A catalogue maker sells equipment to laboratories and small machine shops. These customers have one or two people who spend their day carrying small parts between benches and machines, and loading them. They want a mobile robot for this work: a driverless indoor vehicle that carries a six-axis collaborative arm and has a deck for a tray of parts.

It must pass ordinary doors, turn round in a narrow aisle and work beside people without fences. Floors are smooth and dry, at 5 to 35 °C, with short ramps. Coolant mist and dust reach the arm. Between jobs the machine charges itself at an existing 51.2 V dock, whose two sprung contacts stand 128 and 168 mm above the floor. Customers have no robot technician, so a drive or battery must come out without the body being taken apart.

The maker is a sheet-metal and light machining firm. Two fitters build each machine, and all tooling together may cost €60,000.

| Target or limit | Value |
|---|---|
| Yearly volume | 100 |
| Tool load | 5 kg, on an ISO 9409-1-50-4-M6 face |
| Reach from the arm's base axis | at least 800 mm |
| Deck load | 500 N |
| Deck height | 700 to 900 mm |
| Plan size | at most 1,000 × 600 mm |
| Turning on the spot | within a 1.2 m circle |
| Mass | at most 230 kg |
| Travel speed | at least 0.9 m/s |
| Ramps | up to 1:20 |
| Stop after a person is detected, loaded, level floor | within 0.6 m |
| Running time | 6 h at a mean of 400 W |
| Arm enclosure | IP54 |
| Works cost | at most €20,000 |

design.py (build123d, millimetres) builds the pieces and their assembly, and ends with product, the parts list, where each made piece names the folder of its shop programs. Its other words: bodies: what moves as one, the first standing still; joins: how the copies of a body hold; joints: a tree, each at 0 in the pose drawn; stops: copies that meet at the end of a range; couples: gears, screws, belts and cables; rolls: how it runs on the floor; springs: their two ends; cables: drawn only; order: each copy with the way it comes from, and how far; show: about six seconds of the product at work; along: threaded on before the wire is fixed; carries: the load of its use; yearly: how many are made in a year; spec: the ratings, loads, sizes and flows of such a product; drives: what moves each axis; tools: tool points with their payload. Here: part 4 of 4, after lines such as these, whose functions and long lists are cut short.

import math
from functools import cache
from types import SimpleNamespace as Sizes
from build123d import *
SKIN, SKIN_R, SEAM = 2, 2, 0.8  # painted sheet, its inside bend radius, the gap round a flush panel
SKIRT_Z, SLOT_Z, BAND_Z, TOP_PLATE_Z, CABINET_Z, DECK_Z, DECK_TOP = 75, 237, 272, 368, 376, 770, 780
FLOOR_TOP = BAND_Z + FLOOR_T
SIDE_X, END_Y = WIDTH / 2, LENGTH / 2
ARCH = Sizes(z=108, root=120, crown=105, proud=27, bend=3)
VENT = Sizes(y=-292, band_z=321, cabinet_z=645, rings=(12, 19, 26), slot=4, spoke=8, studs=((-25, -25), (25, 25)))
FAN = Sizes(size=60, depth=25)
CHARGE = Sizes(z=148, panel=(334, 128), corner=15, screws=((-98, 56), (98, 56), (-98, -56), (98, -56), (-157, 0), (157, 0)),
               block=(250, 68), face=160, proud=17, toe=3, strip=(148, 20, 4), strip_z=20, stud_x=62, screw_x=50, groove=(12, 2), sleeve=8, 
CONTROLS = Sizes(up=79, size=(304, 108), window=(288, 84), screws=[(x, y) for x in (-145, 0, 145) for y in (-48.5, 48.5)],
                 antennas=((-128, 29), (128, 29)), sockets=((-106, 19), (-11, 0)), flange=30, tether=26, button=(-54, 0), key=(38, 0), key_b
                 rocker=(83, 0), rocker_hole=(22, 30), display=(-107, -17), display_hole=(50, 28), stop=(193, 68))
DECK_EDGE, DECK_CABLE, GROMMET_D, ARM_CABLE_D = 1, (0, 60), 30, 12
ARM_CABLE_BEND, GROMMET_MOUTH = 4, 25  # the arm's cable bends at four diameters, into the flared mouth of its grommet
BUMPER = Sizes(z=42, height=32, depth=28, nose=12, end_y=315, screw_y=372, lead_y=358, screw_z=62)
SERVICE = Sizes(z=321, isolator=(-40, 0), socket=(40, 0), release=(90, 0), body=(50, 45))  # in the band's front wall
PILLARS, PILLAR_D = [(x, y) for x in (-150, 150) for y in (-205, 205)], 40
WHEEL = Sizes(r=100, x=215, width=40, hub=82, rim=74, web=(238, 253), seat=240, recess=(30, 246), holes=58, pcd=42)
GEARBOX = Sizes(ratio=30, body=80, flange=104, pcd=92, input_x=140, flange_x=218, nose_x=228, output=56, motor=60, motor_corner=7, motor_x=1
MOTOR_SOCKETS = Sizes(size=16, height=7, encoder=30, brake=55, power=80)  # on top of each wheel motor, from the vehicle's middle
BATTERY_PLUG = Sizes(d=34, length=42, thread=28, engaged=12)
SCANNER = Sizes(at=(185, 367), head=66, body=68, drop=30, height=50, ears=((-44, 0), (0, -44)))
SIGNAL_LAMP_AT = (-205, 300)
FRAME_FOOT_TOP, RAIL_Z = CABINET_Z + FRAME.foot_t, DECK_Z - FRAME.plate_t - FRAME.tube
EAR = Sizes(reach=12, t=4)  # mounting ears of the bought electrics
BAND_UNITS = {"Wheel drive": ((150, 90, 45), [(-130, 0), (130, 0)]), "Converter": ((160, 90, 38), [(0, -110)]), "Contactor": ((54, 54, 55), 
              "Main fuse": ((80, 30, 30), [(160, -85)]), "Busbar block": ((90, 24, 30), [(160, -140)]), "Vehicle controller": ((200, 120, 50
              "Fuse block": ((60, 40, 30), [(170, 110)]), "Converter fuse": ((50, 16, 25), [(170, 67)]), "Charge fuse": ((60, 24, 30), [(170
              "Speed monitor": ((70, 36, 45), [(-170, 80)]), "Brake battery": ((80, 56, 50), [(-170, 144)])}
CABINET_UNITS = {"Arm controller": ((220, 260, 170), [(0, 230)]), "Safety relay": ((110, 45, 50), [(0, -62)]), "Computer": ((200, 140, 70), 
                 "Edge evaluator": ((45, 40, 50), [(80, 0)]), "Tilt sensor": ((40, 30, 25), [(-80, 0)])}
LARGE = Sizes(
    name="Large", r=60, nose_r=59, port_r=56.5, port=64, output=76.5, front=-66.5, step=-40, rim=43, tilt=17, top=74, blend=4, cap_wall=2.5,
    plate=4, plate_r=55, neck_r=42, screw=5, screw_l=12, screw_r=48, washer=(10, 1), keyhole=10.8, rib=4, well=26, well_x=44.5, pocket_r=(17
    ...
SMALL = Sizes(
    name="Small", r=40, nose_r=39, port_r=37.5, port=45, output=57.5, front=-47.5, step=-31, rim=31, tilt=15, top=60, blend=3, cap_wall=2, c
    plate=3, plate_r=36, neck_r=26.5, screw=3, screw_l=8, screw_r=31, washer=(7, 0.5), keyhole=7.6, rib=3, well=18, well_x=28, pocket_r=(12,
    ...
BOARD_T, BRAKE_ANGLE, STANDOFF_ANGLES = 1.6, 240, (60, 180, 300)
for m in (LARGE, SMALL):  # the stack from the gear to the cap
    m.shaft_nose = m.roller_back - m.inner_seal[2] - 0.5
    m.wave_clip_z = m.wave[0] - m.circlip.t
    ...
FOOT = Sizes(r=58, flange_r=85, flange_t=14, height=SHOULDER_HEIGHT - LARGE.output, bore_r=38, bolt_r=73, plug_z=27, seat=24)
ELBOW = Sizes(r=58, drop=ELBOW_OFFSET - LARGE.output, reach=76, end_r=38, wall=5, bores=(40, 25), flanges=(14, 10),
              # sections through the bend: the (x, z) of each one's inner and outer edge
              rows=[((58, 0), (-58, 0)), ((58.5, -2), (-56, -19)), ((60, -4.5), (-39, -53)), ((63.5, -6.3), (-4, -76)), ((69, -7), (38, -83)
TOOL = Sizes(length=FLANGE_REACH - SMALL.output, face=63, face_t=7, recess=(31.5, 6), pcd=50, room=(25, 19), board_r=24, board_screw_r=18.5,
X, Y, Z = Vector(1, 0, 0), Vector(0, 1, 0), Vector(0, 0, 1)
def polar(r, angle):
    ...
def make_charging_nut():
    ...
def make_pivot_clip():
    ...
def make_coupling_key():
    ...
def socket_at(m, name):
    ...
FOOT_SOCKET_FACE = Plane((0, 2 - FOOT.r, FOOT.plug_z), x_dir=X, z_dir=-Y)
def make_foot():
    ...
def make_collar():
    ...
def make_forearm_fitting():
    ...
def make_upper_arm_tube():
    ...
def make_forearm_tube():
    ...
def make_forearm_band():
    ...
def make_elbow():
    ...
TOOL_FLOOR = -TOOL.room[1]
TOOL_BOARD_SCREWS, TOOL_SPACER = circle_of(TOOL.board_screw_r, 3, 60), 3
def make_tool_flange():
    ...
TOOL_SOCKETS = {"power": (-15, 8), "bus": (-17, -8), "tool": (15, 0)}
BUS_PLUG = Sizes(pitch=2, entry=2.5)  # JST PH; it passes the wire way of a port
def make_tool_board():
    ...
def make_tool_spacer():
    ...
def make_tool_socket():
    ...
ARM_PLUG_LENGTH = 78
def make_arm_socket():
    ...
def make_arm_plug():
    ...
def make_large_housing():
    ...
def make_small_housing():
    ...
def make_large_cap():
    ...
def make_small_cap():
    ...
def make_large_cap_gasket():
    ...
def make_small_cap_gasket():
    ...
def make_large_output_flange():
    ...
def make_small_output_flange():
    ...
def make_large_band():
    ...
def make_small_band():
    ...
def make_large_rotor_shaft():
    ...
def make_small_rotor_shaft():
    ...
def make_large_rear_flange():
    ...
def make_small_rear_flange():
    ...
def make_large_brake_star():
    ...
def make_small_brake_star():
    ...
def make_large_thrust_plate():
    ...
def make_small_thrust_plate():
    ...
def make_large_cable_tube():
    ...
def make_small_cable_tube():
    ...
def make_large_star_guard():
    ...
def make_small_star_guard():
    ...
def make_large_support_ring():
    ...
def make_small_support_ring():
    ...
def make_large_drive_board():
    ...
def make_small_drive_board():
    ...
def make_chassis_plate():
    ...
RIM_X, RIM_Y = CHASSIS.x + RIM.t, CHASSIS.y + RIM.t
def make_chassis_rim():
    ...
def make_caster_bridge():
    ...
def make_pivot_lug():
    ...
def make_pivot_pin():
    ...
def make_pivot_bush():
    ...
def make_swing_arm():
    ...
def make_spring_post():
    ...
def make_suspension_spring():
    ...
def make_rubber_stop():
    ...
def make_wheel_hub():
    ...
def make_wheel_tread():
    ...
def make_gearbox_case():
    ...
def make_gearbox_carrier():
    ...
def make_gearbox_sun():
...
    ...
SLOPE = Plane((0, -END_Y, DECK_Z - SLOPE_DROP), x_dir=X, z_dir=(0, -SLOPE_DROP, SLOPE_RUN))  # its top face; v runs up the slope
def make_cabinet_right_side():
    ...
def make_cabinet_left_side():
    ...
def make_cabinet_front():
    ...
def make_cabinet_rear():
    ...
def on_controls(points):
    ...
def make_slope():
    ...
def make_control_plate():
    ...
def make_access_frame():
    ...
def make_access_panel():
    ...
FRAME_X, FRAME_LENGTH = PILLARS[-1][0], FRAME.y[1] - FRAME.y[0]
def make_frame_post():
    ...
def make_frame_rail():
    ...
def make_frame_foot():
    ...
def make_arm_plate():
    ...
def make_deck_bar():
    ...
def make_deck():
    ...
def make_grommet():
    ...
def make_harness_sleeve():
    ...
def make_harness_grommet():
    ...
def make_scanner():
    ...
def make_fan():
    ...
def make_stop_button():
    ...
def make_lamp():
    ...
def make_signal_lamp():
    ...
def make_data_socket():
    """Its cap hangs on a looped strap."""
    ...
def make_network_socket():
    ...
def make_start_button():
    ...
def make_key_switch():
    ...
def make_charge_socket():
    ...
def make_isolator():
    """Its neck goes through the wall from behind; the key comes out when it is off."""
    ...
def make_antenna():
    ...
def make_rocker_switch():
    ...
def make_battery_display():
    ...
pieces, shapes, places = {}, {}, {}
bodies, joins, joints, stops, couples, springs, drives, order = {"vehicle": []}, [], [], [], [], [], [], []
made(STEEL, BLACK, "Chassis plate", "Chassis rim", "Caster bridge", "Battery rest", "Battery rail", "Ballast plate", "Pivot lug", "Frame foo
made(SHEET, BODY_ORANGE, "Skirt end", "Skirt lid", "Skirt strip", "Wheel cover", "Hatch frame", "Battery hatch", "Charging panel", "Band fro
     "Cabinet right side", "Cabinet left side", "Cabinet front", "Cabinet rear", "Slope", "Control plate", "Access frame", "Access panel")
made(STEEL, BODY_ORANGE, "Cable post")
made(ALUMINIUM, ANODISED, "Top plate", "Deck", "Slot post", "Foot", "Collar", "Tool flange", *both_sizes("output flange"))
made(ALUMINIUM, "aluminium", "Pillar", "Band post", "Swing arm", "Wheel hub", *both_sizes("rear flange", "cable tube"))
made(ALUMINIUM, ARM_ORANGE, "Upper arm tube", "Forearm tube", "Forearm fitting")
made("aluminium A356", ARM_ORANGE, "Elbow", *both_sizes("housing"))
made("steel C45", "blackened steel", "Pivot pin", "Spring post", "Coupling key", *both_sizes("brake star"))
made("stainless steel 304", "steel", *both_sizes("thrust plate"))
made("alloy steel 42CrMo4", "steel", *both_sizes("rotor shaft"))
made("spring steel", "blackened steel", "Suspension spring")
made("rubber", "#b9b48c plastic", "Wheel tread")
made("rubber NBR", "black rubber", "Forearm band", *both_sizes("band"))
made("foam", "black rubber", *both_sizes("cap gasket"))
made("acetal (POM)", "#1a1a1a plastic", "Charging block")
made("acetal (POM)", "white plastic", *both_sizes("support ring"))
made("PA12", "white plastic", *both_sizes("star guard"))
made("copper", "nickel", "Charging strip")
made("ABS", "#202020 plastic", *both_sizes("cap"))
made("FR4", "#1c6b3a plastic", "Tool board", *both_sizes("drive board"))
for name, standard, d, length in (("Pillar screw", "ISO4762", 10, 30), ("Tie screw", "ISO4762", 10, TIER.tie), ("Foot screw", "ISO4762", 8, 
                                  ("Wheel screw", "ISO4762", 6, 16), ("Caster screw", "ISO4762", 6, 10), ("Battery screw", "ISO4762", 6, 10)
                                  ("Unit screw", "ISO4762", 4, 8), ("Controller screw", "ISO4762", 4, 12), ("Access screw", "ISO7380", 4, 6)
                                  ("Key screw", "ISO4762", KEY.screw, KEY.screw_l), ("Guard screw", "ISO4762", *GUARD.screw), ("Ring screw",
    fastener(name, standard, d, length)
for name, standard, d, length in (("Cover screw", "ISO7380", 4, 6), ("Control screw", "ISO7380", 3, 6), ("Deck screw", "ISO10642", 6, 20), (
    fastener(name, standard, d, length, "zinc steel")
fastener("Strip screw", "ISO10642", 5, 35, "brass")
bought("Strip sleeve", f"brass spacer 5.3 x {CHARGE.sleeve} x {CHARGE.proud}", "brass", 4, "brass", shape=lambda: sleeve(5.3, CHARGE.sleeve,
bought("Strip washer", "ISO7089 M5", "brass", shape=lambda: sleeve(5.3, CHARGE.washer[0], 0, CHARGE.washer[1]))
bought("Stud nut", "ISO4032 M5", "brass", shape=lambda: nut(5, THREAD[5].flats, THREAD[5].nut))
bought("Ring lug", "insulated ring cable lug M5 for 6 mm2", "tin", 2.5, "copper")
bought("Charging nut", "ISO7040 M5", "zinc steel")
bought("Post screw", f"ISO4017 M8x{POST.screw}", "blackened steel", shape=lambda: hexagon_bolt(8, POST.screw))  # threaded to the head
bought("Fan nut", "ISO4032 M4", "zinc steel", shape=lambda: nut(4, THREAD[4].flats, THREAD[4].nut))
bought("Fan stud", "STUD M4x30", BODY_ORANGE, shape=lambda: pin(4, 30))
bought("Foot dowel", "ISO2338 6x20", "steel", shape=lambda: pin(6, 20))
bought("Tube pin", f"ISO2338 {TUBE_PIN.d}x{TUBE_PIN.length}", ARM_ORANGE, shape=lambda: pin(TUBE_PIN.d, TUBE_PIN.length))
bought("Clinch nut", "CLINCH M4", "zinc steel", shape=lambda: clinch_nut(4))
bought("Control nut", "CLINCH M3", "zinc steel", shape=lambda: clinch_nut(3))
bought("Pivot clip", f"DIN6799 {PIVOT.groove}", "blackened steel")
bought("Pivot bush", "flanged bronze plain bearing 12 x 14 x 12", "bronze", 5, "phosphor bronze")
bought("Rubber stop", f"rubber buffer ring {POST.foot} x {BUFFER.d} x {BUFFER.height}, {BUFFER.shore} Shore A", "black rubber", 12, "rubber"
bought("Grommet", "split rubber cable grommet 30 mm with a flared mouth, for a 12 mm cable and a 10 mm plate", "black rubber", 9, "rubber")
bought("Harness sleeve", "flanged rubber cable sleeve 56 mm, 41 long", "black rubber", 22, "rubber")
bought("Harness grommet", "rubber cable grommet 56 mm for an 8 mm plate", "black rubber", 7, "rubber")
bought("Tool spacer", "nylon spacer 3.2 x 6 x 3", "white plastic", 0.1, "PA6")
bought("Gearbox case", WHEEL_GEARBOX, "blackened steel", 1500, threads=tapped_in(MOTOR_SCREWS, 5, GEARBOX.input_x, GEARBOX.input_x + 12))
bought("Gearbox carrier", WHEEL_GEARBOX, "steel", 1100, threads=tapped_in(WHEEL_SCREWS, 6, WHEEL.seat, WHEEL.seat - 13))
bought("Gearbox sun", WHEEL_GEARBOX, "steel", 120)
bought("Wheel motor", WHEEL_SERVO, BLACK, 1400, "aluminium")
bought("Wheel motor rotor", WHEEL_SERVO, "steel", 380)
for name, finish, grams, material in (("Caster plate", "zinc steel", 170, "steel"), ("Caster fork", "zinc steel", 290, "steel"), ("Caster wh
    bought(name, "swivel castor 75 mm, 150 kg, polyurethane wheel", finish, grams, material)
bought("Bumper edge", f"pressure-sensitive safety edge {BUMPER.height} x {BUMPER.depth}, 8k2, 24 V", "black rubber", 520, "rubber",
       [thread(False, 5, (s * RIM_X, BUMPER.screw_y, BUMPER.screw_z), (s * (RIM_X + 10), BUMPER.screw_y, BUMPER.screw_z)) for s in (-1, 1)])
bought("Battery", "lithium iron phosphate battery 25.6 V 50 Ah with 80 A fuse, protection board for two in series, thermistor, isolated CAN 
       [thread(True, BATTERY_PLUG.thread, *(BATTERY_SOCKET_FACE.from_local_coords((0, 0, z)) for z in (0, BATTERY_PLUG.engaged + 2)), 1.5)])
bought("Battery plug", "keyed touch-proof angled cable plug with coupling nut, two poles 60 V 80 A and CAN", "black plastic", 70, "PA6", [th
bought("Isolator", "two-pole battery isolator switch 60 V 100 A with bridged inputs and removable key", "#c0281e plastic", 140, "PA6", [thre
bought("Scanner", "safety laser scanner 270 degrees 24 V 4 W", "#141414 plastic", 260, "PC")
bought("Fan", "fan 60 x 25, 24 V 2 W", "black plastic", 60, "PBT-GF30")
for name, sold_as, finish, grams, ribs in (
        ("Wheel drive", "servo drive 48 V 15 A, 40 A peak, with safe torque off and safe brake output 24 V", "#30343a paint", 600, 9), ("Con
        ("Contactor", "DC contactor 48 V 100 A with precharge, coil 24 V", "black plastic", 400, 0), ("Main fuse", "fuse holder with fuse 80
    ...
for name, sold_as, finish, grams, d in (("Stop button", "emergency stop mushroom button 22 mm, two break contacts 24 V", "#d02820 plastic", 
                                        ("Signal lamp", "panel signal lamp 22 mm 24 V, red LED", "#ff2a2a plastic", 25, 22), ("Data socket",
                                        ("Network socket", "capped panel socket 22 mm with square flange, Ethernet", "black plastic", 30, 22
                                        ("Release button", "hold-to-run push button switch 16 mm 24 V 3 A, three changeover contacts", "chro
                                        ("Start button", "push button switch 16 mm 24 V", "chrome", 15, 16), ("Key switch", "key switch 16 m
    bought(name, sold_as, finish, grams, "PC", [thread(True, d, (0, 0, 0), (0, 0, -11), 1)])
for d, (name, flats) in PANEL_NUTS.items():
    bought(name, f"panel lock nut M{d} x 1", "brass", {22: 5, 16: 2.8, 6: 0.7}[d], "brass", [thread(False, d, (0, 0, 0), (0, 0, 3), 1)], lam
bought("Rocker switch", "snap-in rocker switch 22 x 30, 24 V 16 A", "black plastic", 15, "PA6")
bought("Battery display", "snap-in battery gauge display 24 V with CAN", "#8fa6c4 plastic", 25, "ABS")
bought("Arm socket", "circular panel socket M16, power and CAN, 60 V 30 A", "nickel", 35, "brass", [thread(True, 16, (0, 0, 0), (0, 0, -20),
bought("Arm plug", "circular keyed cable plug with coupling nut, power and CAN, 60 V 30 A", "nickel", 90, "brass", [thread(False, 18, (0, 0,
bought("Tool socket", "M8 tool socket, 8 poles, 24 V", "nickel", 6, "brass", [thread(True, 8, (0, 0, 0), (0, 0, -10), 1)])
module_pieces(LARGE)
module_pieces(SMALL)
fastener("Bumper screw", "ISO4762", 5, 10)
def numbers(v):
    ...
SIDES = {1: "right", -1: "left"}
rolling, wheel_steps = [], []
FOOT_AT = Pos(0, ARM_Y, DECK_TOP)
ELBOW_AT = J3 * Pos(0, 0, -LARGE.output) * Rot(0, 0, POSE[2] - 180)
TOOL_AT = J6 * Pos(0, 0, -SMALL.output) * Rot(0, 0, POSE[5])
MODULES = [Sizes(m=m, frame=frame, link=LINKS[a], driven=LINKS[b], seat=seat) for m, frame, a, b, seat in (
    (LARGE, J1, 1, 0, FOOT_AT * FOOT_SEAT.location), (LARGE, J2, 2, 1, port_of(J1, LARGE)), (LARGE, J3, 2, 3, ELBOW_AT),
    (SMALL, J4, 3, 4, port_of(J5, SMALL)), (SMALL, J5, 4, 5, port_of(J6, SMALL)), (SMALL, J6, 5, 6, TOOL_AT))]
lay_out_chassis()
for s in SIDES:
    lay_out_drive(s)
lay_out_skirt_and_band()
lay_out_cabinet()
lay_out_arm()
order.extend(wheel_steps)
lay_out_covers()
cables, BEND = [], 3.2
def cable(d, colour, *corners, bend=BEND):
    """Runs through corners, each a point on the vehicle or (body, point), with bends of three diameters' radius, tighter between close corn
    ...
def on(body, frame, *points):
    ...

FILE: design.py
def wire_arm():
    """A power pair and a CAN pair chain the boards from the foot to the tool, through every bore and port. They are fine-stranded and made for torsion.
    From its tie each wire lies in a slack loop under the cap: the power pair swings round into its terminal, and the CAN pair arches into its plug."""
    for colour, kind, a, b in (("red", "power", -1, 1), ("black", "power", 1, 1), ("blue", "bus", -1, -1), ("white", "bus", 1, -1)):

        def lane(m, wires=None):
            r = (m.bundle - 0.2 - getattr(wires or m, f"{kind}_wire")) / math.sqrt(8)
            return r * a, r * b

        def leg(module, way, wires=None):
            m, port = module.m, way == "port"
            (u, v), (x, y), arch = lane(m, wires), socket_at(m, f"{way} {kind}"), m.top - m.cap_wall - 0.6 * getattr(m, f"{kind}_wire")
            start = u + m.way_x * port
            run = [(start, v, arch), (start, v, -u), (m.port + 16, v, -u)] if port else [(u, v, arch), (u, v, m.shoulder)]
            if kind == "bus":
                x += a * BUS_PLUG.pitch / 2
                return on(module.link, module.frame, (x, y, m.board_top), (x, y, arch), *run)
            bend, outer, entry = BEND * m.power_wire, 1.1 * m.power_wire * ((a > 0) == port), m.board_top + m.terminal.entry
            pole, far = x - a * m.terminal.pitch / 2, y + m.terminal.mouth + bend + outer
            swing = x + m.terminal.pitch / 2 + 2 * bend + outer if port else x - m.terminal.pitch / 2 - 3 * bend - 2 * outer
            return on(module.link, module.frame, (pole, y, entry), (pole, far, entry), (swing, far, (entry + arch) / 2), *run)

        (u, v), (su, sv), (x, y) = lane(LARGE), lane(SMALL), TOOL_SOCKETS[kind]
        foot = on("vehicle", FOOT_AT, (v, 22 - FOOT.r, FOOT.plug_z - u), (v, u, FOOT.plug_z - u), (v, u, FOOT.height + 16))
        elbow = on("forearm", ELBOW_AT, (su, sv, 16), (su, sv, su - ELBOW.drop))
        socket = SMALL.terminal if kind == "power" else BUS_PLUG
        y, z = y + a * socket.pitch / 2, TOOL_FLOOR + TOOL_SPACER + BOARD_T + socket.entry
        tool = on("tool", TOOL_AT, (su, sv, 16), (su, sv, z), (x / 2 + a * b, y, z), (x, y, z))
        j1, j2, j3, j4, j5, j6 = MODULES
        for m, corners in ((LARGE, foot + leg(j1, "bore")[::-1]), (LARGE, leg(j1, "port") + leg(j2, "bore")[::-1]), (LARGE, leg(j2, "port") + leg(j3, "port")[::-1]),
                           (SMALL, leg(j3, "bore", SMALL) + elbow + leg(j4, "port")[::-1]),
                           (SMALL, leg(j4, "bore") + leg(j5, "port")[::-1]), (SMALL, leg(j5, "bore") + leg(j6, "port")[::-1]), (SMALL, leg(j6, "bore") + tool)):
            cable(getattr(m, f"{kind}_wire"), colour, *corners)
    for module in MODULES:  # under the floor of the star's guard, and up outside its wall
        m = module.m
        lead, winding, (x, y), (bx, by) = m.stator_r[1] - 3.3, m.stack[1] + m.winding, socket_at(m, "motor"), socket_at(m, "brake")
        low, high = m.guard_z - m.bus_wire - 0.8 * m.motor_lead, m.guard_z - m.bus_wire
        first, second, last = (lead, -m.motor_lead / 3), polar(m.standoff_r - m.standoff - m.motor_lead / 2, 45), (x - m.motor_lead, y + 1.5)
        cable(m.motor_lead, "yellow", *on(module.link, module.frame, (*first, winding), (*first, low), (*second, low), (*last, low), (*last, m.board_z)))
        (tx, ty), side = socket_at(m, "thermistor"), -m.notch[1] / 2 + 1.1
        cable(m.bus_wire, "white", *on(module.link, module.frame, (lead + 2.2, side, winding), (lead + 2.2, side, high), (tx, ty, high), (tx, ty, m.board_z)))
        solenoid = Vector(*polar(m.brake_r, BRAKE_ANGLE), low)
        start = solenoid + (Vector(bx, by, low) - solenoid).normalized() * (m.solenoid[0] / 2)
        cable(m.bus_wire, "grey", *on(module.link, module.frame, tuple(start), (bx, by, low), (bx, by, m.board_z)))
    x = TOOL_SOCKETS["tool"][0]
    cable(m.bus_wire, "green", *on("tool", TOOL_AT, (x, 0, TOOL_FLOOR + TOOL_SPACER + BOARD_T), (x, 0, TOOL.socket_z + 2), (SMALL.port_r - 11, 0, TOOL.socket_z + 2)))


def terminal(name, end, x=0, copy=0):
    """A point on a unit's terminal strip, at its front (1) or rear (-1) end, or on a contactor's stud."""
    units, z = (BAND_UNITS, FLOOR_TOP) if name in BAND_UNITS else (CABINET_UNITS, CABINET_Z)
    (width, length, height), (ux, uy) = units[name][0], units[name][1][copy]
    return Vector(ux + 14 * end, uy, z + height) if name == "Contactor" else Vector(ux + x, uy + end * (length / 2 + 4), z + EAR.t + 20)


def over(z, *points):
    """Leaves the first point upright, crosses at height z by way of the others, and meets the last one upright."""
    points = [Vector(p) for p in points]
    return [points[0], *[Vector(p.X, p.Y, z) for p in points], points[-1]]


def wire_vehicle():
    high, middle, low, under_lid, loft = TOP_PLATE_Z - 8, TOP_PLATE_Z - 17, TOP_PLATE_Z - 26, BATTERY_TOP + 16, CABINET_Z + 110
    relay, edges, brain, bus, fuse, branch, converter, computer, arm = ((lambda end, x=0, name=name: terminal(name, end, x)) for name in (
        "Safety relay", "Edge evaluator", "Vehicle controller", "Busbar block", "Main fuse", "Fuse block", "Converter", "Computer", "Arm controller"))
    converter_fuse, charge_fuse, monitor, reserve = ((lambda end, x=0, name=name: terminal(name, end, x)) for name in ("Converter fuse", "Charge fuse", "Speed monitor", "Brake battery"))
    main, charging = ((lambda end, k=k: terminal("Contactor", end, 0, k)) for k in (0, 1))

    def lane(angle, r=19):
        return polar(r, angle)

    def rising(start, place, z, *rest):
        """From the last point of start across to a place in the cable way, up it, and at the height z on to the rest."""
        last = tuple(start[-1])
        height = last[1][2] if isinstance(last[0], str) else last[2]
        return [*start, (*place, height), *over(z, place, *rest)[1:]]

    def from_band(start, place, *rest, z=loft, by=()):
        return rising(over(low, start, *by, place)[:-2], place, z, *rest)

    def from_pack(end, core):
        """A lead of the front (1) or rear (-1) pack's plug: plus (1), minus (-1) or data (0)."""
        top = BATTERY_SOCKET_FACE.from_local_coords((5 * core, BATTERY_PLUG.d / 2 - 1, BATTERY_PLUG.length - (10 if core else 18)))
        return [(end * top.X, end * top.Y, z) for z in (top.Z, under_lid)]

    def from_wall(at, depth, shift, z, rise=0):
        """From the back of a device in the band's front wall, at the height z past the vehicle controller."""
        back = SERVICE_FACE.from_local_coords((at[0] + shift, rise, -depth))
        return [back, back - Y * 40, Vector(back.X, back.Y - 90, z)]

    def wall_to(at, depth, shift, z, *rest, rise=0):
        start = from_wall(at, depth, shift, z, rise)
        return [*start, *over(z, start[-1], *rest)[2:]]

    def behind(at, depth, face_z=SKIN):
        return [SLOPE.from_local_coords((*at, face_z - depth - more)) for more in (0, 40)]

    def to_panel(start, place, at, depth, face_z=SKIN):
        return [*over(low, start, place)[:-1], (*place, loft + 60), *behind(at, depth, face_z)[::-1]]

    # Power
    isolator = SKIN + SERVICE.body[1]
    cable(7, "red", *from_pack(1, 1), *from_pack(-1, -1)[::-1])
    cable(7, "red", *from_pack(-1, 1), (*lane(234), under_lid), (*lane(234), high), *from_wall(SERVICE.isolator, isolator, 15, high)[::-1])
    cable(7, "red", *wall_to(SERVICE.isolator, isolator, 0, high, fuse(1)))
    cable(7, "red", *wall_to(SERVICE.isolator, isolator, -15, middle, (100, 195), charge_fuse(1, -12)))
    cable(7, "black", *rising(from_pack(1, -1), lane(126), high, (75, -45), bus(1, -30)))
    cable(5, "red", *wall_to(SERVICE.socket, 35, 4, low, (90, 130), charge_fuse(-1, -12)))
    cable(5, "black", *wall_to(SERVICE.socket, 35, -4, middle, (50, -45), bus(1, -15)))
    cable(7, "red", *over(high, fuse(-1, -25), main(1)))
    cable(7, "red", *over(middle, main(-1), (-60, -175), (60, -175), bus(-1, -30)))
    cable(5, "red", *over(middle, charging(1), (70, -60), charge_fuse(-1, 12)))
    cable(7, "red", *over(high, fuse(-1, 25), converter_fuse(-1, 10)))
    cable(3, "red", *over(low, converter_fuse(1, -10), converter(-1, 55)))
    cable(3, "black", *over(low, bus(-1, -10), converter(-1, 65)))
    for colour, side, angle, end in (("red", 1, 306, charging(-1)), ("black", -1, 270, bus(-1, 10))):
        t, barrel, reach = CHARGE.lug
        x, y, z = side * (CHARGE.stud_x + reach), LUG_SEAT + barrel / 2 + 0.2 - END_Y, CHARGE.z + side * CHARGE.strip_z
        cable(5, colour, *rising([(x, y, z), (x + 35 * side, y + 2, z), (x + 35 * side, y + 2, under_lid)], lane(angle), high, end))
    cable(8, "black", *from_band(bus(1), lane(0, 0), arm(-1, -40)))
    cable(3, "green", *over(loft, arm(-1, -70), (-FRAME_X, arm(-1).Y), (-FRAME_X, PILLARS[-1][1], FRAME_FOOT_TOP + 10)))
    cable(5, "grey", *over(middle, converter(1, 35), branch(-1, 15)))
    cable(4, "grey", *over(middle, branch(-1, -18), brain(-1, 80)))
    cable(4, "grey", *from_band(branch(-1, -8), lane(315, 11), computer(1, 75)))
    cable(3, "grey", *from_band(branch(-1, 2), lane(270, 11), relay(1, -12)))
    cable(3, "grey", *over(loft, computer(-1, 55), terminal("Router", 1, 55)))
    cable(3, "grey", *over(high, branch(1), reserve(-1, 20)))
    cable(3, "grey", *wall_to(SERVICE.release, 28, 0, middle, (-90, 215), reserve(1, 20), rise=4))
    plug = (FOOT_AT * FOOT_SOCKET_FACE.location * Pos(0, 0, ARM_PLUG_LENGTH)).position
    cable(ARM_CABLE_D, "black", plug, (*DECK_CABLE, plug.Z), (*DECK_CABLE, loft + 60), arm(-1) + Vector(0, -8, 90), arm(-1) + Vector(0, -2, 0), bend=ARM_CABLE_BEND)

    # Each side's drive, motor, bumper edge and scanner
    for k, s in enumerate((-1, 1)):
        swing, turn = f"{SIDES[s]} swing arm", 90 - 90 * s
        drive = lambda end, x, k=k, s=s: terminal("Wheel drive", end, s * x, k)
        cable(7, "black", *over(middle, bus(1, 22 + 8 * s), drive(-1, 45)))
        cable(4, "grey", *over(low, brain(-1, 60 * s), drive(1, 0)))
        cable(4, "yellow", *from_band(drive(1, -45), lane(90 - 62 * s), relay(1, 45 * s)))
        power, encoder, brake = ([(swing, (s * x, 0, height)) for height in (WHEEL.r + GEARBOX.motor / 2 + MOTOR_SOCKETS.height, z)]
                                 for x, z in ((MOTOR_SOCKETS.power, 185), (MOTOR_SOCKETS.encoder, 150), (MOTOR_SOCKETS.brake, 172)))
        cable(7, "orange", *rising(power, lane(90 - 108 * s), low, drive(-1, -30)))
        cable(5, "green", *encoder, *over(low, (*lane(90 - 72 * s), 205), *[(0, 45)] * (s > 0), monitor(-1, 17 + 6 * s)))
        cable(5, "green", *over(middle, monitor(-1, 6 * s - 17), *[(0, 58)] * (s > 0), drive(1, -60)))
        cable(4, "brown", *brake, (*lane(81 - 27 * s), 172), (*lane(81 - 27 * s), low), *from_wall(SERVICE.release, 28, 4 * s, low, -3)[::-1])
        edge = [(s * x, s * y, z) for x, y, z in ((RIM_X, BUMPER.lead_y, BUMPER.screw_z), (RIM_X - 8, BUMPER.lead_y, BUMPER.screw_z), (RIM_X - 8, BUMPER.lead_y, under_lid + 10), (70, BUMPER.lead_y, under_lid + 10))]
        cable(3, "yellow", *rising(edge, lane(turn + 45, 11), loft, edges(1, 8 * s)))
        cable(3, "blue", *rising(from_pack(s, 0), lane(turn + 70, 11), middle, brain(-1, 46 + 4 * s)))
        cable(3, "brown", *wall_to(SERVICE.release, 28, 4 * s, middle, drive(1, 20), rise=2))
        scanner = (s * SCANNER.at[0], s * SCANNER.at[1], FLOOR_TOP + SCANNER.height)
        by = [(s * 105, s * 260), (s * 105, s * 150)]
        cable(5, "grey", *over(middle, scanner, *by[: 1 if s > 0 else 2], brain(1, 80) if s > 0 else brain(-1, -80)))
        cable(3, "yellow", *from_band(Vector(scanner) - X * (12 * s), lane(turn + 90), relay(1, 20 * s), by=by))

    # Stop circuit, data and controls
    cable(3, "yellow", *from_band(main(0) - Z * 10, lane(252), relay(1, -5)))
    cable(3, "grey", *over(middle, charging(0) - Z * 10, brain(-1, -70)))
    cable(4, "yellow", *from_band(brain(-1, 10), lane(72), relay(1, 5)))
    cable(4, "yellow", *from_band(monitor(1), lane(216), relay(1, -28)))
    cable(3, "yellow", *rising(from_wall(SERVICE.release, 28, 0, low), lane(144), loft, relay(1, 12)))
    cable(3, "yellow", *over(loft - 30, terminal("Tilt sensor", -1), relay(1, -36)))
    cable(4, "yellow", *over(loft, relay(1, 38), arm(-1, 40)))
    cable(4, "yellow", *over(loft - 30, edges(-1), relay(1, 30)))
    cable(4, "yellow", *over(loft + 60, relay(-1, 30), (100, -300))[:-1], *behind(CONTROLS.stop, 45, 0)[::-1])
    cable(6, "blue", *from_band(brain(-1, 22), lane(0, 11), computer(1, 55)))
    cable(5, "blue", *over(loft - 20, computer(1, 88), arm(-1, 88)))
    cable(5, "blue", *over(loft - 20, computer(-1, 25), terminal("Router", 1)))
    cable(3, "grey", *over(low, (*SIGNAL_LAMP_AT, BAND_Z + 30), (-100, 250), brain(1, -80)))
    cable(2, "grey", (SIDE_X - SKIN - FAN.depth, VENT.y, VENT.band_z), (40, VENT.y, VENT.band_z), *over(high, (40, -200), (40, -200), branch(-1, 9))[2:])
    cable(2, "grey", (SIDE_X - SKIN - FAN.depth, VENT.y, VENT.cabinet_z), (85, VENT.y, VENT.cabinet_z), *over(loft, (85, VENT.y), computer(-1, 85))[1:])
    for at, x in zip(on_controls(CONTROLS.antennas), (-40, 40)):
        cable(2.5, "black", *behind(at, 11), *over(loft, terminal("Router", -1, x), terminal("Router", -1, x))[2:])
    for at, x in zip(on_controls(CONTROLS.sockets), (-70, -30)):
        cable(4, "blue", *behind(at, 28), *over(loft, computer(-1, x), computer(-1, x))[2:])
    for start, angle, at, depth in ((brain(-1, -45), 190, CONTROLS.display, 20), (converter(1, -40), 160, CONTROLS.key, 32), (brain(-1, -30), 135, CONTROLS.rocker, 22), (brain(-1, -15), 100, CONTROLS.lamp, 30)):
        cable(3, "grey", *to_panel(start, lane(angle, 11), *on_controls([at]), depth))
    cable(3, "grey", *over(loft + 60, relay(-1, -30), (-54, -300))[:-1], *behind(*on_controls([CONTROLS.button]), 28)[::-1])


wire_arm()
wire_vehicle()


def copies(piece, shape):
    return [place * shape for place in places[piece]]


if __name__ == "__main__":
    assembly = Compound(children=[
        *copies("Chassis plate", make_chassis_plate()),  # Chassis plate
        *copies("Pivot lug", make_pivot_lug()),  # Pivot lug
        *copies("Caster bridge", make_caster_bridge()),  # Caster bridge
        *copies("Chassis rim", make_chassis_rim()),  # Chassis rim
        *copies("Battery rest", make_battery_rest()),  # Battery rest
        *copies("Battery rail", make_battery_rail()),  # Battery rail
        *copies("Bumper edge", make_bumper_edge()),  # Bumper edge
        *copies("Bumper screw", shapes["Bumper screw"]()),  # Bumper screw
        *copies("Caster plate", make_caster_plate()),  # Caster plate

        *copies("Caster fork", make_caster_fork()),  # Caster fork
        *copies("Caster wheel", make_caster_wheel()),  # Caster wheel
        *copies("Caster screw", shapes["Caster screw"]()),  # Caster screw
        *copies("Swing arm", make_swing_arm()),  # Swing arm
        *copies("Pivot bush", make_pivot_bush()),  # Pivot bush
        *copies("Gearbox case", make_gearbox_case()),  # Gearbox case
        *copies("Gearbox carrier", make_gearbox_carrier()),  # Gearbox carrier
        *copies("Gearbox sun", make_gearbox_sun()),  # Gearbox sun
        *copies("Wheel motor", make_wheel_motor()),  # Wheel motor
        *copies("Wheel motor rotor", make_wheel_motor_rotor()),  # Wheel motor rotor
        *copies("Wheel hub", make_wheel_hub()),  # Wheel hub
        *copies("Wheel tread", make_wheel_tread()),  # Wheel tread
        *copies("Gearbox screw", shapes["Gearbox screw"]()),  # Gearbox screw
        *copies("Motor screw", shapes["Motor screw"]()),  # Motor screw
        *copies("Wheel screw", shapes["Wheel screw"]()),  # Wheel screw
        *copies("Rubber stop", make_rubber_stop()),  # Rubber stop
        *copies("Spring post", make_spring_post()),  # Spring post
        *copies("Suspension spring", make_suspension_spring()),  # Suspension spring
        *copies("Pivot pin", make_pivot_pin()),  # Pivot pin
        *copies("Pivot clip", make_pivot_clip()),  # Pivot clip
        *copies("Post screw", shapes["Post screw"]()),  # Post screw
        *copies("Pillar", make_pillar()),  # Pillar
        *copies("Ballast plate", make_ballast_plate()),  # Ballast plate
        *copies("Pillar screw", shapes["Pillar screw"]()),  # Pillar screw
        *copies("Battery", make_battery()),  # Battery
        *copies("Battery screw", shapes["Battery screw"]()),  # Battery screw
        *copies("Battery plug", make_battery_plug()),  # Battery plug
        *copies("Skirt lid", make_skirt_lid()),  # Skirt lid
        *copies("Skirt end", make_skirt_end()),  # Skirt end
        *copies("Cable post", make_cable_post()),  # Cable post
        *copies("Hatch frame", make_hatch_frame()),  # Hatch frame
        *copies("Skirt strip", make_skirt_strip()),  # Skirt strip
        *copies("Charging panel", make_charging_panel()),  # Charging panel
        *copies("Charging block", make_charging_block()),  # Charging block
        *copies("Block screw", shapes["Block screw"]()),  # Block screw
        *copies("Charging strip", make_charging_strip()),  # Charging strip
        *copies("Strip screw", shapes["Strip screw"]()),  # Strip screw
        *copies("Strip sleeve", shapes["Strip sleeve"]()),  # Strip sleeve
        *copies("Strip washer", shapes["Strip washer"]()),  # Strip washer
        *copies("Stud nut", shapes["Stud nut"]()),  # Stud nut
        *copies("Ring lug", make_ring_lug()),  # Ring lug
        *copies("Charging nut", make_charging_nut()),  # Charging nut
        *copies("Cover screw", shapes["Cover screw"]()),  # Cover screw
        *copies("Battery hatch", make_battery_hatch()),  # Battery hatch
        *copies("Slot post", make_slot_post()),  # Slot post
        *copies("Band floor", make_band_floor()),  # Band floor
        *copies("Band front", make_band_front()),  # Band front
        *copies("Band rear", make_band_rear()),  # Band rear
        *copies("Scanner", make_scanner()),  # Scanner
        *copies("Band strip", make_band_strip()),  # Band strip
        *copies("Fan stud", shapes["Fan stud"]()),  # Fan stud
        *copies("Fan", make_fan()),  # Fan
        *copies("Fan nut", shapes["Fan nut"]()),  # Fan nut
        *copies("Unit screw", shapes["Unit screw"]()),  # Unit screw
        *copies("Signal lamp", make_signal_lamp()),  # Signal lamp
        *copies("Isolator", make_isolator()),  # Isolator
        *copies("Charge socket", make_charge_socket()),  # Charge socket
        *copies("Release button", make_start_button()),  # Release button
        *copies("Large panel nut", shapes["Large panel nut"]()),  # Large panel nut
        *copies("Wheel drive", shapes["Wheel drive"]()),  # Wheel drive
        *copies("Converter", shapes["Converter"]()),  # Converter
        *copies("Contactor", shapes["Contactor"]()),  # Contactor
        *copies("Main fuse", shapes["Main fuse"]()),  # Main fuse
        *copies("Busbar block", shapes["Busbar block"]()),  # Busbar block
        *copies("Vehicle controller", shapes["Vehicle controller"]()),  # Vehicle controller
        *copies("Fuse block", shapes["Fuse block"]()),  # Fuse block
        *copies("Converter fuse", shapes["Converter fuse"]()),  # Converter fuse
        *copies("Charge fuse", shapes["Charge fuse"]()),  # Charge fuse
        *copies("Speed monitor", shapes["Speed monitor"]()),  # Speed monitor
        *copies("Brake battery", shapes["Brake battery"]()),  # Brake battery
        *copies("Harness sleeve", make_harness_sleeve()),  # Harness sleeve
        *copies("Band post", make_band_post()),  # Band post
        *copies("Top plate", make_top_plate()),  # Top plate
        *copies("Harness grommet", make_harness_grommet()),  # Harness grommet
        *copies("Frame rail", make_frame_rail()),  # Frame rail
        *copies("Arm plate", make_arm_plate()),  # Arm plate
        *copies("Deck bar", make_deck_bar()),  # Deck bar
        *copies("Frame foot", make_frame_foot()),  # Frame foot
        *copies("Frame post", make_frame_post()),  # Frame post
        *copies("Arm controller", shapes["Arm controller"]()),  # Arm controller
        *copies("Safety relay", shapes["Safety relay"]()),  # Safety relay
        *copies("Computer", shapes["Computer"]()),  # Computer
        *copies("Router", shapes["Router"]()),  # Router
        *copies("Edge evaluator", shapes["Edge evaluator"]()),  # Edge evaluator
        *copies("Tilt sensor", shapes["Tilt sensor"]()),  # Tilt sensor
        *copies("Controller screw", shapes["Controller screw"]()),  # Controller screw
        *copies("Tie screw", shapes["Tie screw"]()),  # Tie screw
        *copies("Cabinet right side", make_cabinet_right_side()),  # Cabinet right side
        *copies("Cabinet left side", make_cabinet_left_side()),  # Cabinet left side
        *copies("Cabinet front", make_cabinet_front()),  # Cabinet front
        *copies("Cabinet rear", make_cabinet_rear()),  # Cabinet rear
        *copies("Slope", make_slope()),  # Slope
        *copies("Access frame", make_access_frame()),  # Access frame
        *copies("Clinch nut", shapes["Clinch nut"]()),  # Clinch nut
        *copies("Control nut", shapes["Control nut"]()),  # Control nut
        *copies("Control plate", make_control_plate()),  # Control plate
        *copies("Rocker switch", make_rocker_switch()),  # Rocker switch
        *copies("Battery display", make_battery_display()),  # Battery display
        *copies("Data socket", make_data_socket()),  # Data socket
        *copies("Network socket", make_network_socket()),  # Network socket
        *copies("Lamp", make_lamp()),  # Lamp
        *copies("Start button", make_start_button()),  # Start button
        *copies("Small panel nut", shapes["Small panel nut"]()),  # Small panel nut
        *copies("Key switch", make_key_switch()),  # Key switch
        *copies("Antenna", make_antenna()),  # Antenna
        *copies("Antenna nut", shapes["Antenna nut"]()),  # Antenna nut
        *copies("Stop button", make_stop_button()),  # Stop button
        *copies("Deck", make_deck()),  # Deck
        *copies("Foot dowel", shapes["Foot dowel"]()),  # Foot dowel
        *copies("Grommet", make_grommet()),  # Grommet
        *copies("Flange screw", shapes["Flange screw"]()),  # Flange screw
        *copies("Control screw", shapes["Control screw"]()),  # Control screw
        *copies("Deck screw", shapes["Deck screw"]()),  # Deck screw
        *copies("Deck edge screw", shapes["Deck edge screw"]()),  # Deck edge screw
        *copies("Large housing", make_large_housing()),  # Large housing
        *copies("Large stator", shapes["Large stator"]()),  # Large stator
        *copies("Large rotor shaft", make_large_rotor_shaft()),  # Large rotor shaft
        *copies("Large rotor", shapes["Large rotor"]()),  # Large rotor
        *copies("Large bearing inner ring", shapes["Large bearing inner ring"]()),  # Large bearing inner ring
        *copies("Large bearing outer ring", shapes["Large bearing outer ring"]()),  # Large bearing outer ring
        *copies("Large rear flange", make_large_rear_flange()),  # Large rear flange
        *copies("Large solenoid", shapes["Large solenoid"]()),  # Large solenoid
        *copies("Large brake pin", shapes["Large brake pin"]()),  # Large brake pin
        *copies("Large wave generator", shapes["Large wave generator"]()),  # Large wave generator
        *copies("Large flexspline", shapes["Large flexspline"]()),  # Large flexspline
        *copies("Large circular spline", shapes["Large circular spline"]()),  # Large circular spline
        *copies("Large roller outer ring", shapes["Large roller outer ring"]()),  # Large roller outer ring
        *copies("Large roller inner ring", shapes["Large roller inner ring"]()),  # Large roller inner ring
        *copies("Large shaft seal", shapes["Large shaft seal"]()),  # Large shaft seal
        *copies("Large output seal", shapes["Large output seal"]()),  # Large output seal
        *copies("Large inner seal", shapes["Large inner seal"]()),  # Large inner seal
        *copies("Large output flange", make_large_output_flange()),  # Large output flange
        *copies("Large cable tube", make_large_cable_tube()),  # Large cable tube
        *copies("Large cable bush", shapes["Large cable bush"]()),  # Large cable bush
        *copies("Large brake star", make_large_brake_star()),  # Large brake star
        *copies("Large friction washer", shapes["Large friction washer"]()),  # Large friction washer
        *copies("Large clutch spring", shapes["Large clutch spring"]()),  # Large clutch spring
        *copies("Large thrust plate", make_large_thrust_plate()),  # Large thrust plate
        *copies("Large circlip", shapes["Large circlip"]()),  # Large circlip
        *copies("Large bearing clip", shapes["Large bearing clip"]()),  # Large bearing clip
        *copies("Large bore clip", shapes["Large bore clip"]()),  # Large bore clip
        *copies("Large motor encoder ring", shapes["Large motor encoder ring"]()),  # Large motor encoder ring
        *copies("Large output encoder ring", shapes["Large output encoder ring"]()),  # Large output encoder ring
        *copies("Large drive board", make_large_drive_board()),  # Large drive board
        *copies("Large support ring", make_large_support_ring()),  # Large support ring
        *copies("Large star guard", make_large_star_guard()),  # Large star guard
        *copies("Large cable tie", shapes["Large cable tie"]()),  # Large cable tie
        *copies("Large motor encoder head", shapes["Large motor encoder head"]()),  # Large motor encoder head
        *copies("Large output encoder head", shapes["Large output encoder head"]()),  # Large output encoder head
        *copies("Large cap", make_large_cap()),  # Large cap
        *copies("Large cap gasket", make_large_cap_gasket()),  # Large cap gasket
        *copies("Large O-ring", shapes["Large O-ring"]()),  # Large O-ring
        *copies("Large board standoff", shapes["Large board standoff"]()),  # Large board standoff
        *copies("Large gear screw", shapes["Large gear screw"]()),  # Large gear screw
        *copies("Large output screw", shapes["Large output screw"]()),  # Large output screw
        *copies("Large cap standoff", shapes["Large cap standoff"]()),  # Large cap standoff
        *copies("Large cap screw", shapes["Large cap screw"]()),  # Large cap screw
        *copies("Large coupling screw", shapes["Large coupling screw"]()),  # Large coupling screw
        *copies("Small housing", make_small_housing()),  # Small housing
        *copies("Small stator", shapes["Small stator"]()),  # Small stator
        *copies("Small rotor shaft", make_small_rotor_shaft()),  # Small rotor shaft
        *copies("Small rotor", shapes["Small rotor"]()),  # Small rotor
        *copies("Small bearing inner ring", shapes["Small bearing inner ring"]()),  # Small bearing inner ring
        *copies("Small bearing outer ring", shapes["Small bearing outer ring"]()),  # Small bearing outer ring
        *copies("Small rear flange", make_small_rear_flange()),  # Small rear flange
        *copies("Small solenoid", shapes["Small solenoid"]()),  # Small solenoid
        *copies("Small brake pin", shapes["Small brake pin"]()),  # Small brake pin
        *copies("Small wave generator", shapes["Small wave generator"]()),  # Small wave generator
        *copies("Small flexspline", shapes["Small flexspline"]()),  # Small flexspline
        *copies("Small circular spline", shapes["Small circular spline"]()),  # Small circular spline
        *copies("Small roller outer ring", shapes["Small roller outer ring"]()),  # Small roller outer ring
        *copies("Small roller inner ring", shapes["Small roller inner ring"]()),  # Small roller inner ring
        *copies("Small shaft seal", shapes["Small shaft seal"]()),  # Small shaft seal
        *copies("Small output seal", shapes["Small output seal"]()),  # Small output seal
        *copies("Small inner seal", shapes["Small inner seal"]()),  # Small inner seal
        *copies("Small output flange", make_small_output_flange()),  # Small output flange
        *copies("Small cable tube", make_small_cable_tube()),  # Small cable tube
        *copies("Small cable bush", shapes["Small cable bush"]()),  # Small cable bush
        *copies("Small brake star", make_small_brake_star()),  # Small brake star
        *copies("Small friction washer", shapes["Small friction washer"]()),  # Small friction washer
        *copies("Small clutch spring", shapes["Small clutch spring"]()),  # Small clutch spring
        *copies("Small thrust plate", make_small_thrust_plate()),  # Small thrust plate
        *copies("Small circlip", shapes["Small circlip"]()),  # Small circlip
        *copies("Small bearing clip", shapes["Small bearing clip"]()),  # Small bearing clip
        *copies("Small bore clip", shapes["Small bore clip"]()),  # Small bore clip
        *copies("Small motor encoder ring", shapes["Small motor encoder ring"]()),  # Small motor encoder ring
        *copies("Small output encoder ring", shapes["Small output encoder ring"]()),  # Small output encoder ring
        *copies("Small drive board", make_small_drive_board()),  # Small drive board
        *copies("Small support ring", make_small_support_ring()),  # Small support ring
        *copies("Small star guard", make_small_star_guard()),  # Small star guard
        *copies("Small cable tie", shapes["Small cable tie"]()),  # Small cable tie
        *copies("Small motor encoder head", shapes["Small motor encoder head"]()),  # Small motor encoder head
        *copies("Small output encoder head", shapes["Small output encoder head"]()),  # Small output encoder head
        *copies("Small cap", make_small_cap()),  # Small cap
        *copies("Small cap gasket", make_small_cap_gasket()),  # Small cap gasket
        *copies("Small O-ring", shapes["Small O-ring"]()),  # Small O-ring
        *copies("Small board standoff", shapes["Small board standoff"]()),  # Small board standoff
        *copies("Small gear screw", shapes["Small gear screw"]()),  # Small gear screw
        *copies("Small output screw", shapes["Small output screw"]()),  # Small output screw
        *copies("Small cap standoff", shapes["Small cap standoff"]()),  # Small cap standoff
        *copies("Small cap screw", shapes["Small cap screw"]()),  # Small cap screw
        *copies("Small coupling screw", shapes["Small coupling screw"]()),  # Small coupling screw
        *copies("Guard screw", shapes["Guard screw"]()),  # Guard screw
        *copies("Ring screw", shapes["Ring screw"]()),  # Ring screw
        *copies("Coupling key", make_coupling_key()),  # Coupling key
        *copies("Key screw", shapes["Key screw"]()),  # Key screw
        *copies("Tube pin", shapes["Tube pin"]()),  # Tube pin
        *copies("Collar", make_collar()),  # Collar
        *copies("Upper arm tube", make_upper_arm_tube()),  # Upper arm tube
        *copies("Forearm fitting", make_forearm_fitting()),  # Forearm fitting
        *copies("Forearm tube", make_forearm_tube()),  # Forearm tube
        *copies("Elbow", make_elbow()),  # Elbow
        *copies("Tool flange", make_tool_flange()),  # Tool flange
        *copies("Tool spacer", make_tool_spacer()),  # Tool spacer
        *copies("Tool board", make_tool_board()),  # Tool board
        *copies("Tool socket", make_tool_socket()),  # Tool socket
        *copies("Tool board screw", shapes["Tool board screw"]()),  # Tool board screw
        *copies("Arm socket", make_arm_socket()),  # Arm socket
        *copies("Arm plug", make_arm_plug()),  # Arm plug
        *copies("Foot", make_foot()),  # Foot
        *copies("Foot screw", shapes["Foot screw"]()),  # Foot screw
        *copies("Large band", make_large_band()),  # Large band
        *copies("Forearm band", make_forearm_band()),  # Forearm band
        *copies("Small band", make_small_band()),  # Small band
        *copies("Wheel cover", make_wheel_cover()),  # Wheel cover
        *copies("Band cover", make_band_cover()),  # Band cover
        *copies("Access panel", make_access_panel()),  # Access panel
        *copies("Access screw", shapes["Access screw"]()),  # Access screw
    ])

product = {
    "name": "Mobile manipulator with a six-axis collaborative arm",
    "yearly": 100,
    "pieces": pieces,
    "bodies": bodies,
    "joins": joins,
    "joints": joints,
    "stops": stops,
    "couples": couples,
    "springs": springs,
    "drives": drives,
    "rolls": {"along": [0, 1, 0], "wheels": rolling},
    "tools": [{"on": "Tool flange-1", "at": numbers((TOOL_AT * Pos(0, 0, -TOOL.length)).position), "payload_kg": 5}],
    "carries": [{"on": ["Deck-1"], "newtons": 500}],
    # Rails
    #   51.2 V, 50 Ah: two 25.6 V packs in series, each with its own 80 A fuse and a touch-proof plug. Their plus (16 mm2) goes to both poles of the
    #   isolator. One pole feeds the 63 A main fuse and every load, the other the charge fuse; switched off, it parts loads, packs and chargers.
    #     Through the main contactor and the busbar's fuses: both wheel drives (10 A, 20 A peak each; 20 A) and the arm controller (4 A, 30 A peak; 30 A).
    #     Through the converter fuse (10 A), where the thin lead (1.5 mm2) begins: the converter, 5.5 A.
    #     Through the charge fuse's 25 A side (6 mm2) and the charging contactor, which the vehicle controller closes only when docked: the strips, 20 A.
    #     Through its 20 A side (6 mm2): the charge socket, for a 10 A hand charger. It needs no contactor, and so wakes packs that have cut out.
    #   24 V, 10 A from the converter, which the key switch turns on, through the fuse block: safety controller with edge evaluator, speed monitor and
    #   tilt sensor (1 A), vehicle controller with scanners, lamps, display and mode switch (3 A), computer with router and cabinet fan (4 A),
    #   band fan (1 A), charger of the brake battery (1 A).
    #   24 V, 1.2 Ah from the brake battery, through its own 2 A fuse and the release button only: both wheel brakes, 0.6 A for two hours.
    #   48 V from the arm controller's electronic fuse: the six drive boards and the tool board in a chain (red and black), with CAN (blue and white).
    #   Each board has a fuse of its own.
    #   12 V and 3.3 V on each drive board: gate drivers; controller, CAN and both encoder heads. 24 V, 0.6 A on the tool board: the tool socket (green).
    #   No part is above 60 V; a green lead bonds the arm controller's case to the frame.
    # Drivers and inputs
    #   Each joint motor (yellow lead), its thermistor (white) and its brake solenoid (grey): the drive board of its module; the encoder heads sit on that board.
    #   Each wheel motor (orange): the wheel drive of its side. Its encoder (green): the speed monitor, and through that the drive.
    #   Each wheel brake (brown): a changeover contact of the release button. At rest this joins it to its drive's safe brake output; held, to the
    #   brake battery, while the third contact (yellow) makes the safety controller take the torque off. So the vehicle rolls under a push of about 90 N
    #   with the contactor open, a bumper pressed, the isolator off or the packs flat.
    #   The packs report their charge over CAN (blue); the vehicle controller shows it, and drives to the dock at 15 %.
    #   On this base the arm controller holds J1 to 50 N m, so that the tyres grip, and works out the roll moment at the floor: the moment at the foot
    #   that leaves 85 degrees a second on J1 (137 N m) and 7 rad/s2 on J2 through upright (135 N m); the drives' own speeds hold nearer in.
    # Stops (yellow), each on its own two-channel input of the safety controller
    #   Scanners: a protective stop that ends with the torque off (SS1). The wheels brake by motor at 1.7 m/s2 while the speed monitor watches both ramps.
    #   At standstill, after 0.65 s at the latest, or at once if a wheel leaves its ramp or its encoder fails, the safety controller drops the drives'
    #   safe inputs, and the brakes close.
    #   The field reaches 1 m beyond the bumper, which also covers a loaded deck, a ramp, the scanner's tolerance and a foot under the scan plane.
    #   At a station the arm stops through its own safe input. Both go on 2 s after the field is clear, unless a fault was seen.
    #   Tilt sensor, zeroed at each station: 0.2 degrees of change stop the arm.
    #   Stop button, and the bumper edges through their evaluator: all drives brake by motor; 0.65 s later the main contactor and their safe inputs
    #   drop and the brakes close, until the start button resets it. Only a power cut throws the brake pins in at speed.
    "cables": cables,
    "order": order,
    "show": [
        {"move": {"roll": 400}, "seconds": 1.2},
        {"move": {"J2": 50, "J3": -70, "J4": -20}, "seconds": 1},
        {"move": {"J1": -90, "J2": 110, "J3": -70, "J4": -50, "J5": 6, "J6": -90}, "seconds": 1.2},
        {"move": {"J2": 70, "J3": -55, "J4": -75, "J5": 45}, "seconds": 0.8},
        {"move": {"J1": -170, "J2": 82, "J3": -14, "J4": -22, "J5": 6, "J6": 40}, "seconds": 1.1},
        {"move": {"J1": -60, "J2": 50, "J3": -50, "J4": 0, "J5": 0, "J6": 0}, "seconds": 1.1},
        {"move": {"J1": 0, "J2": 0, "J3": 0}, "seconds": 0.9},
    ],
    # The mass is an estimate: a 24 kg arm on a vehicle of about 196 kg, 14 kg of it ballast.
    "spec": {"grams": 220000, "size": [2 * (SIDE_X + ARCH.proud), 2 * (RIM_Y + BUMPER.depth), None], "volts": 51.2, "watts": 400, "run_hours": 6, "mates": [["Tool flange-1", "PCD 50"]]},
}
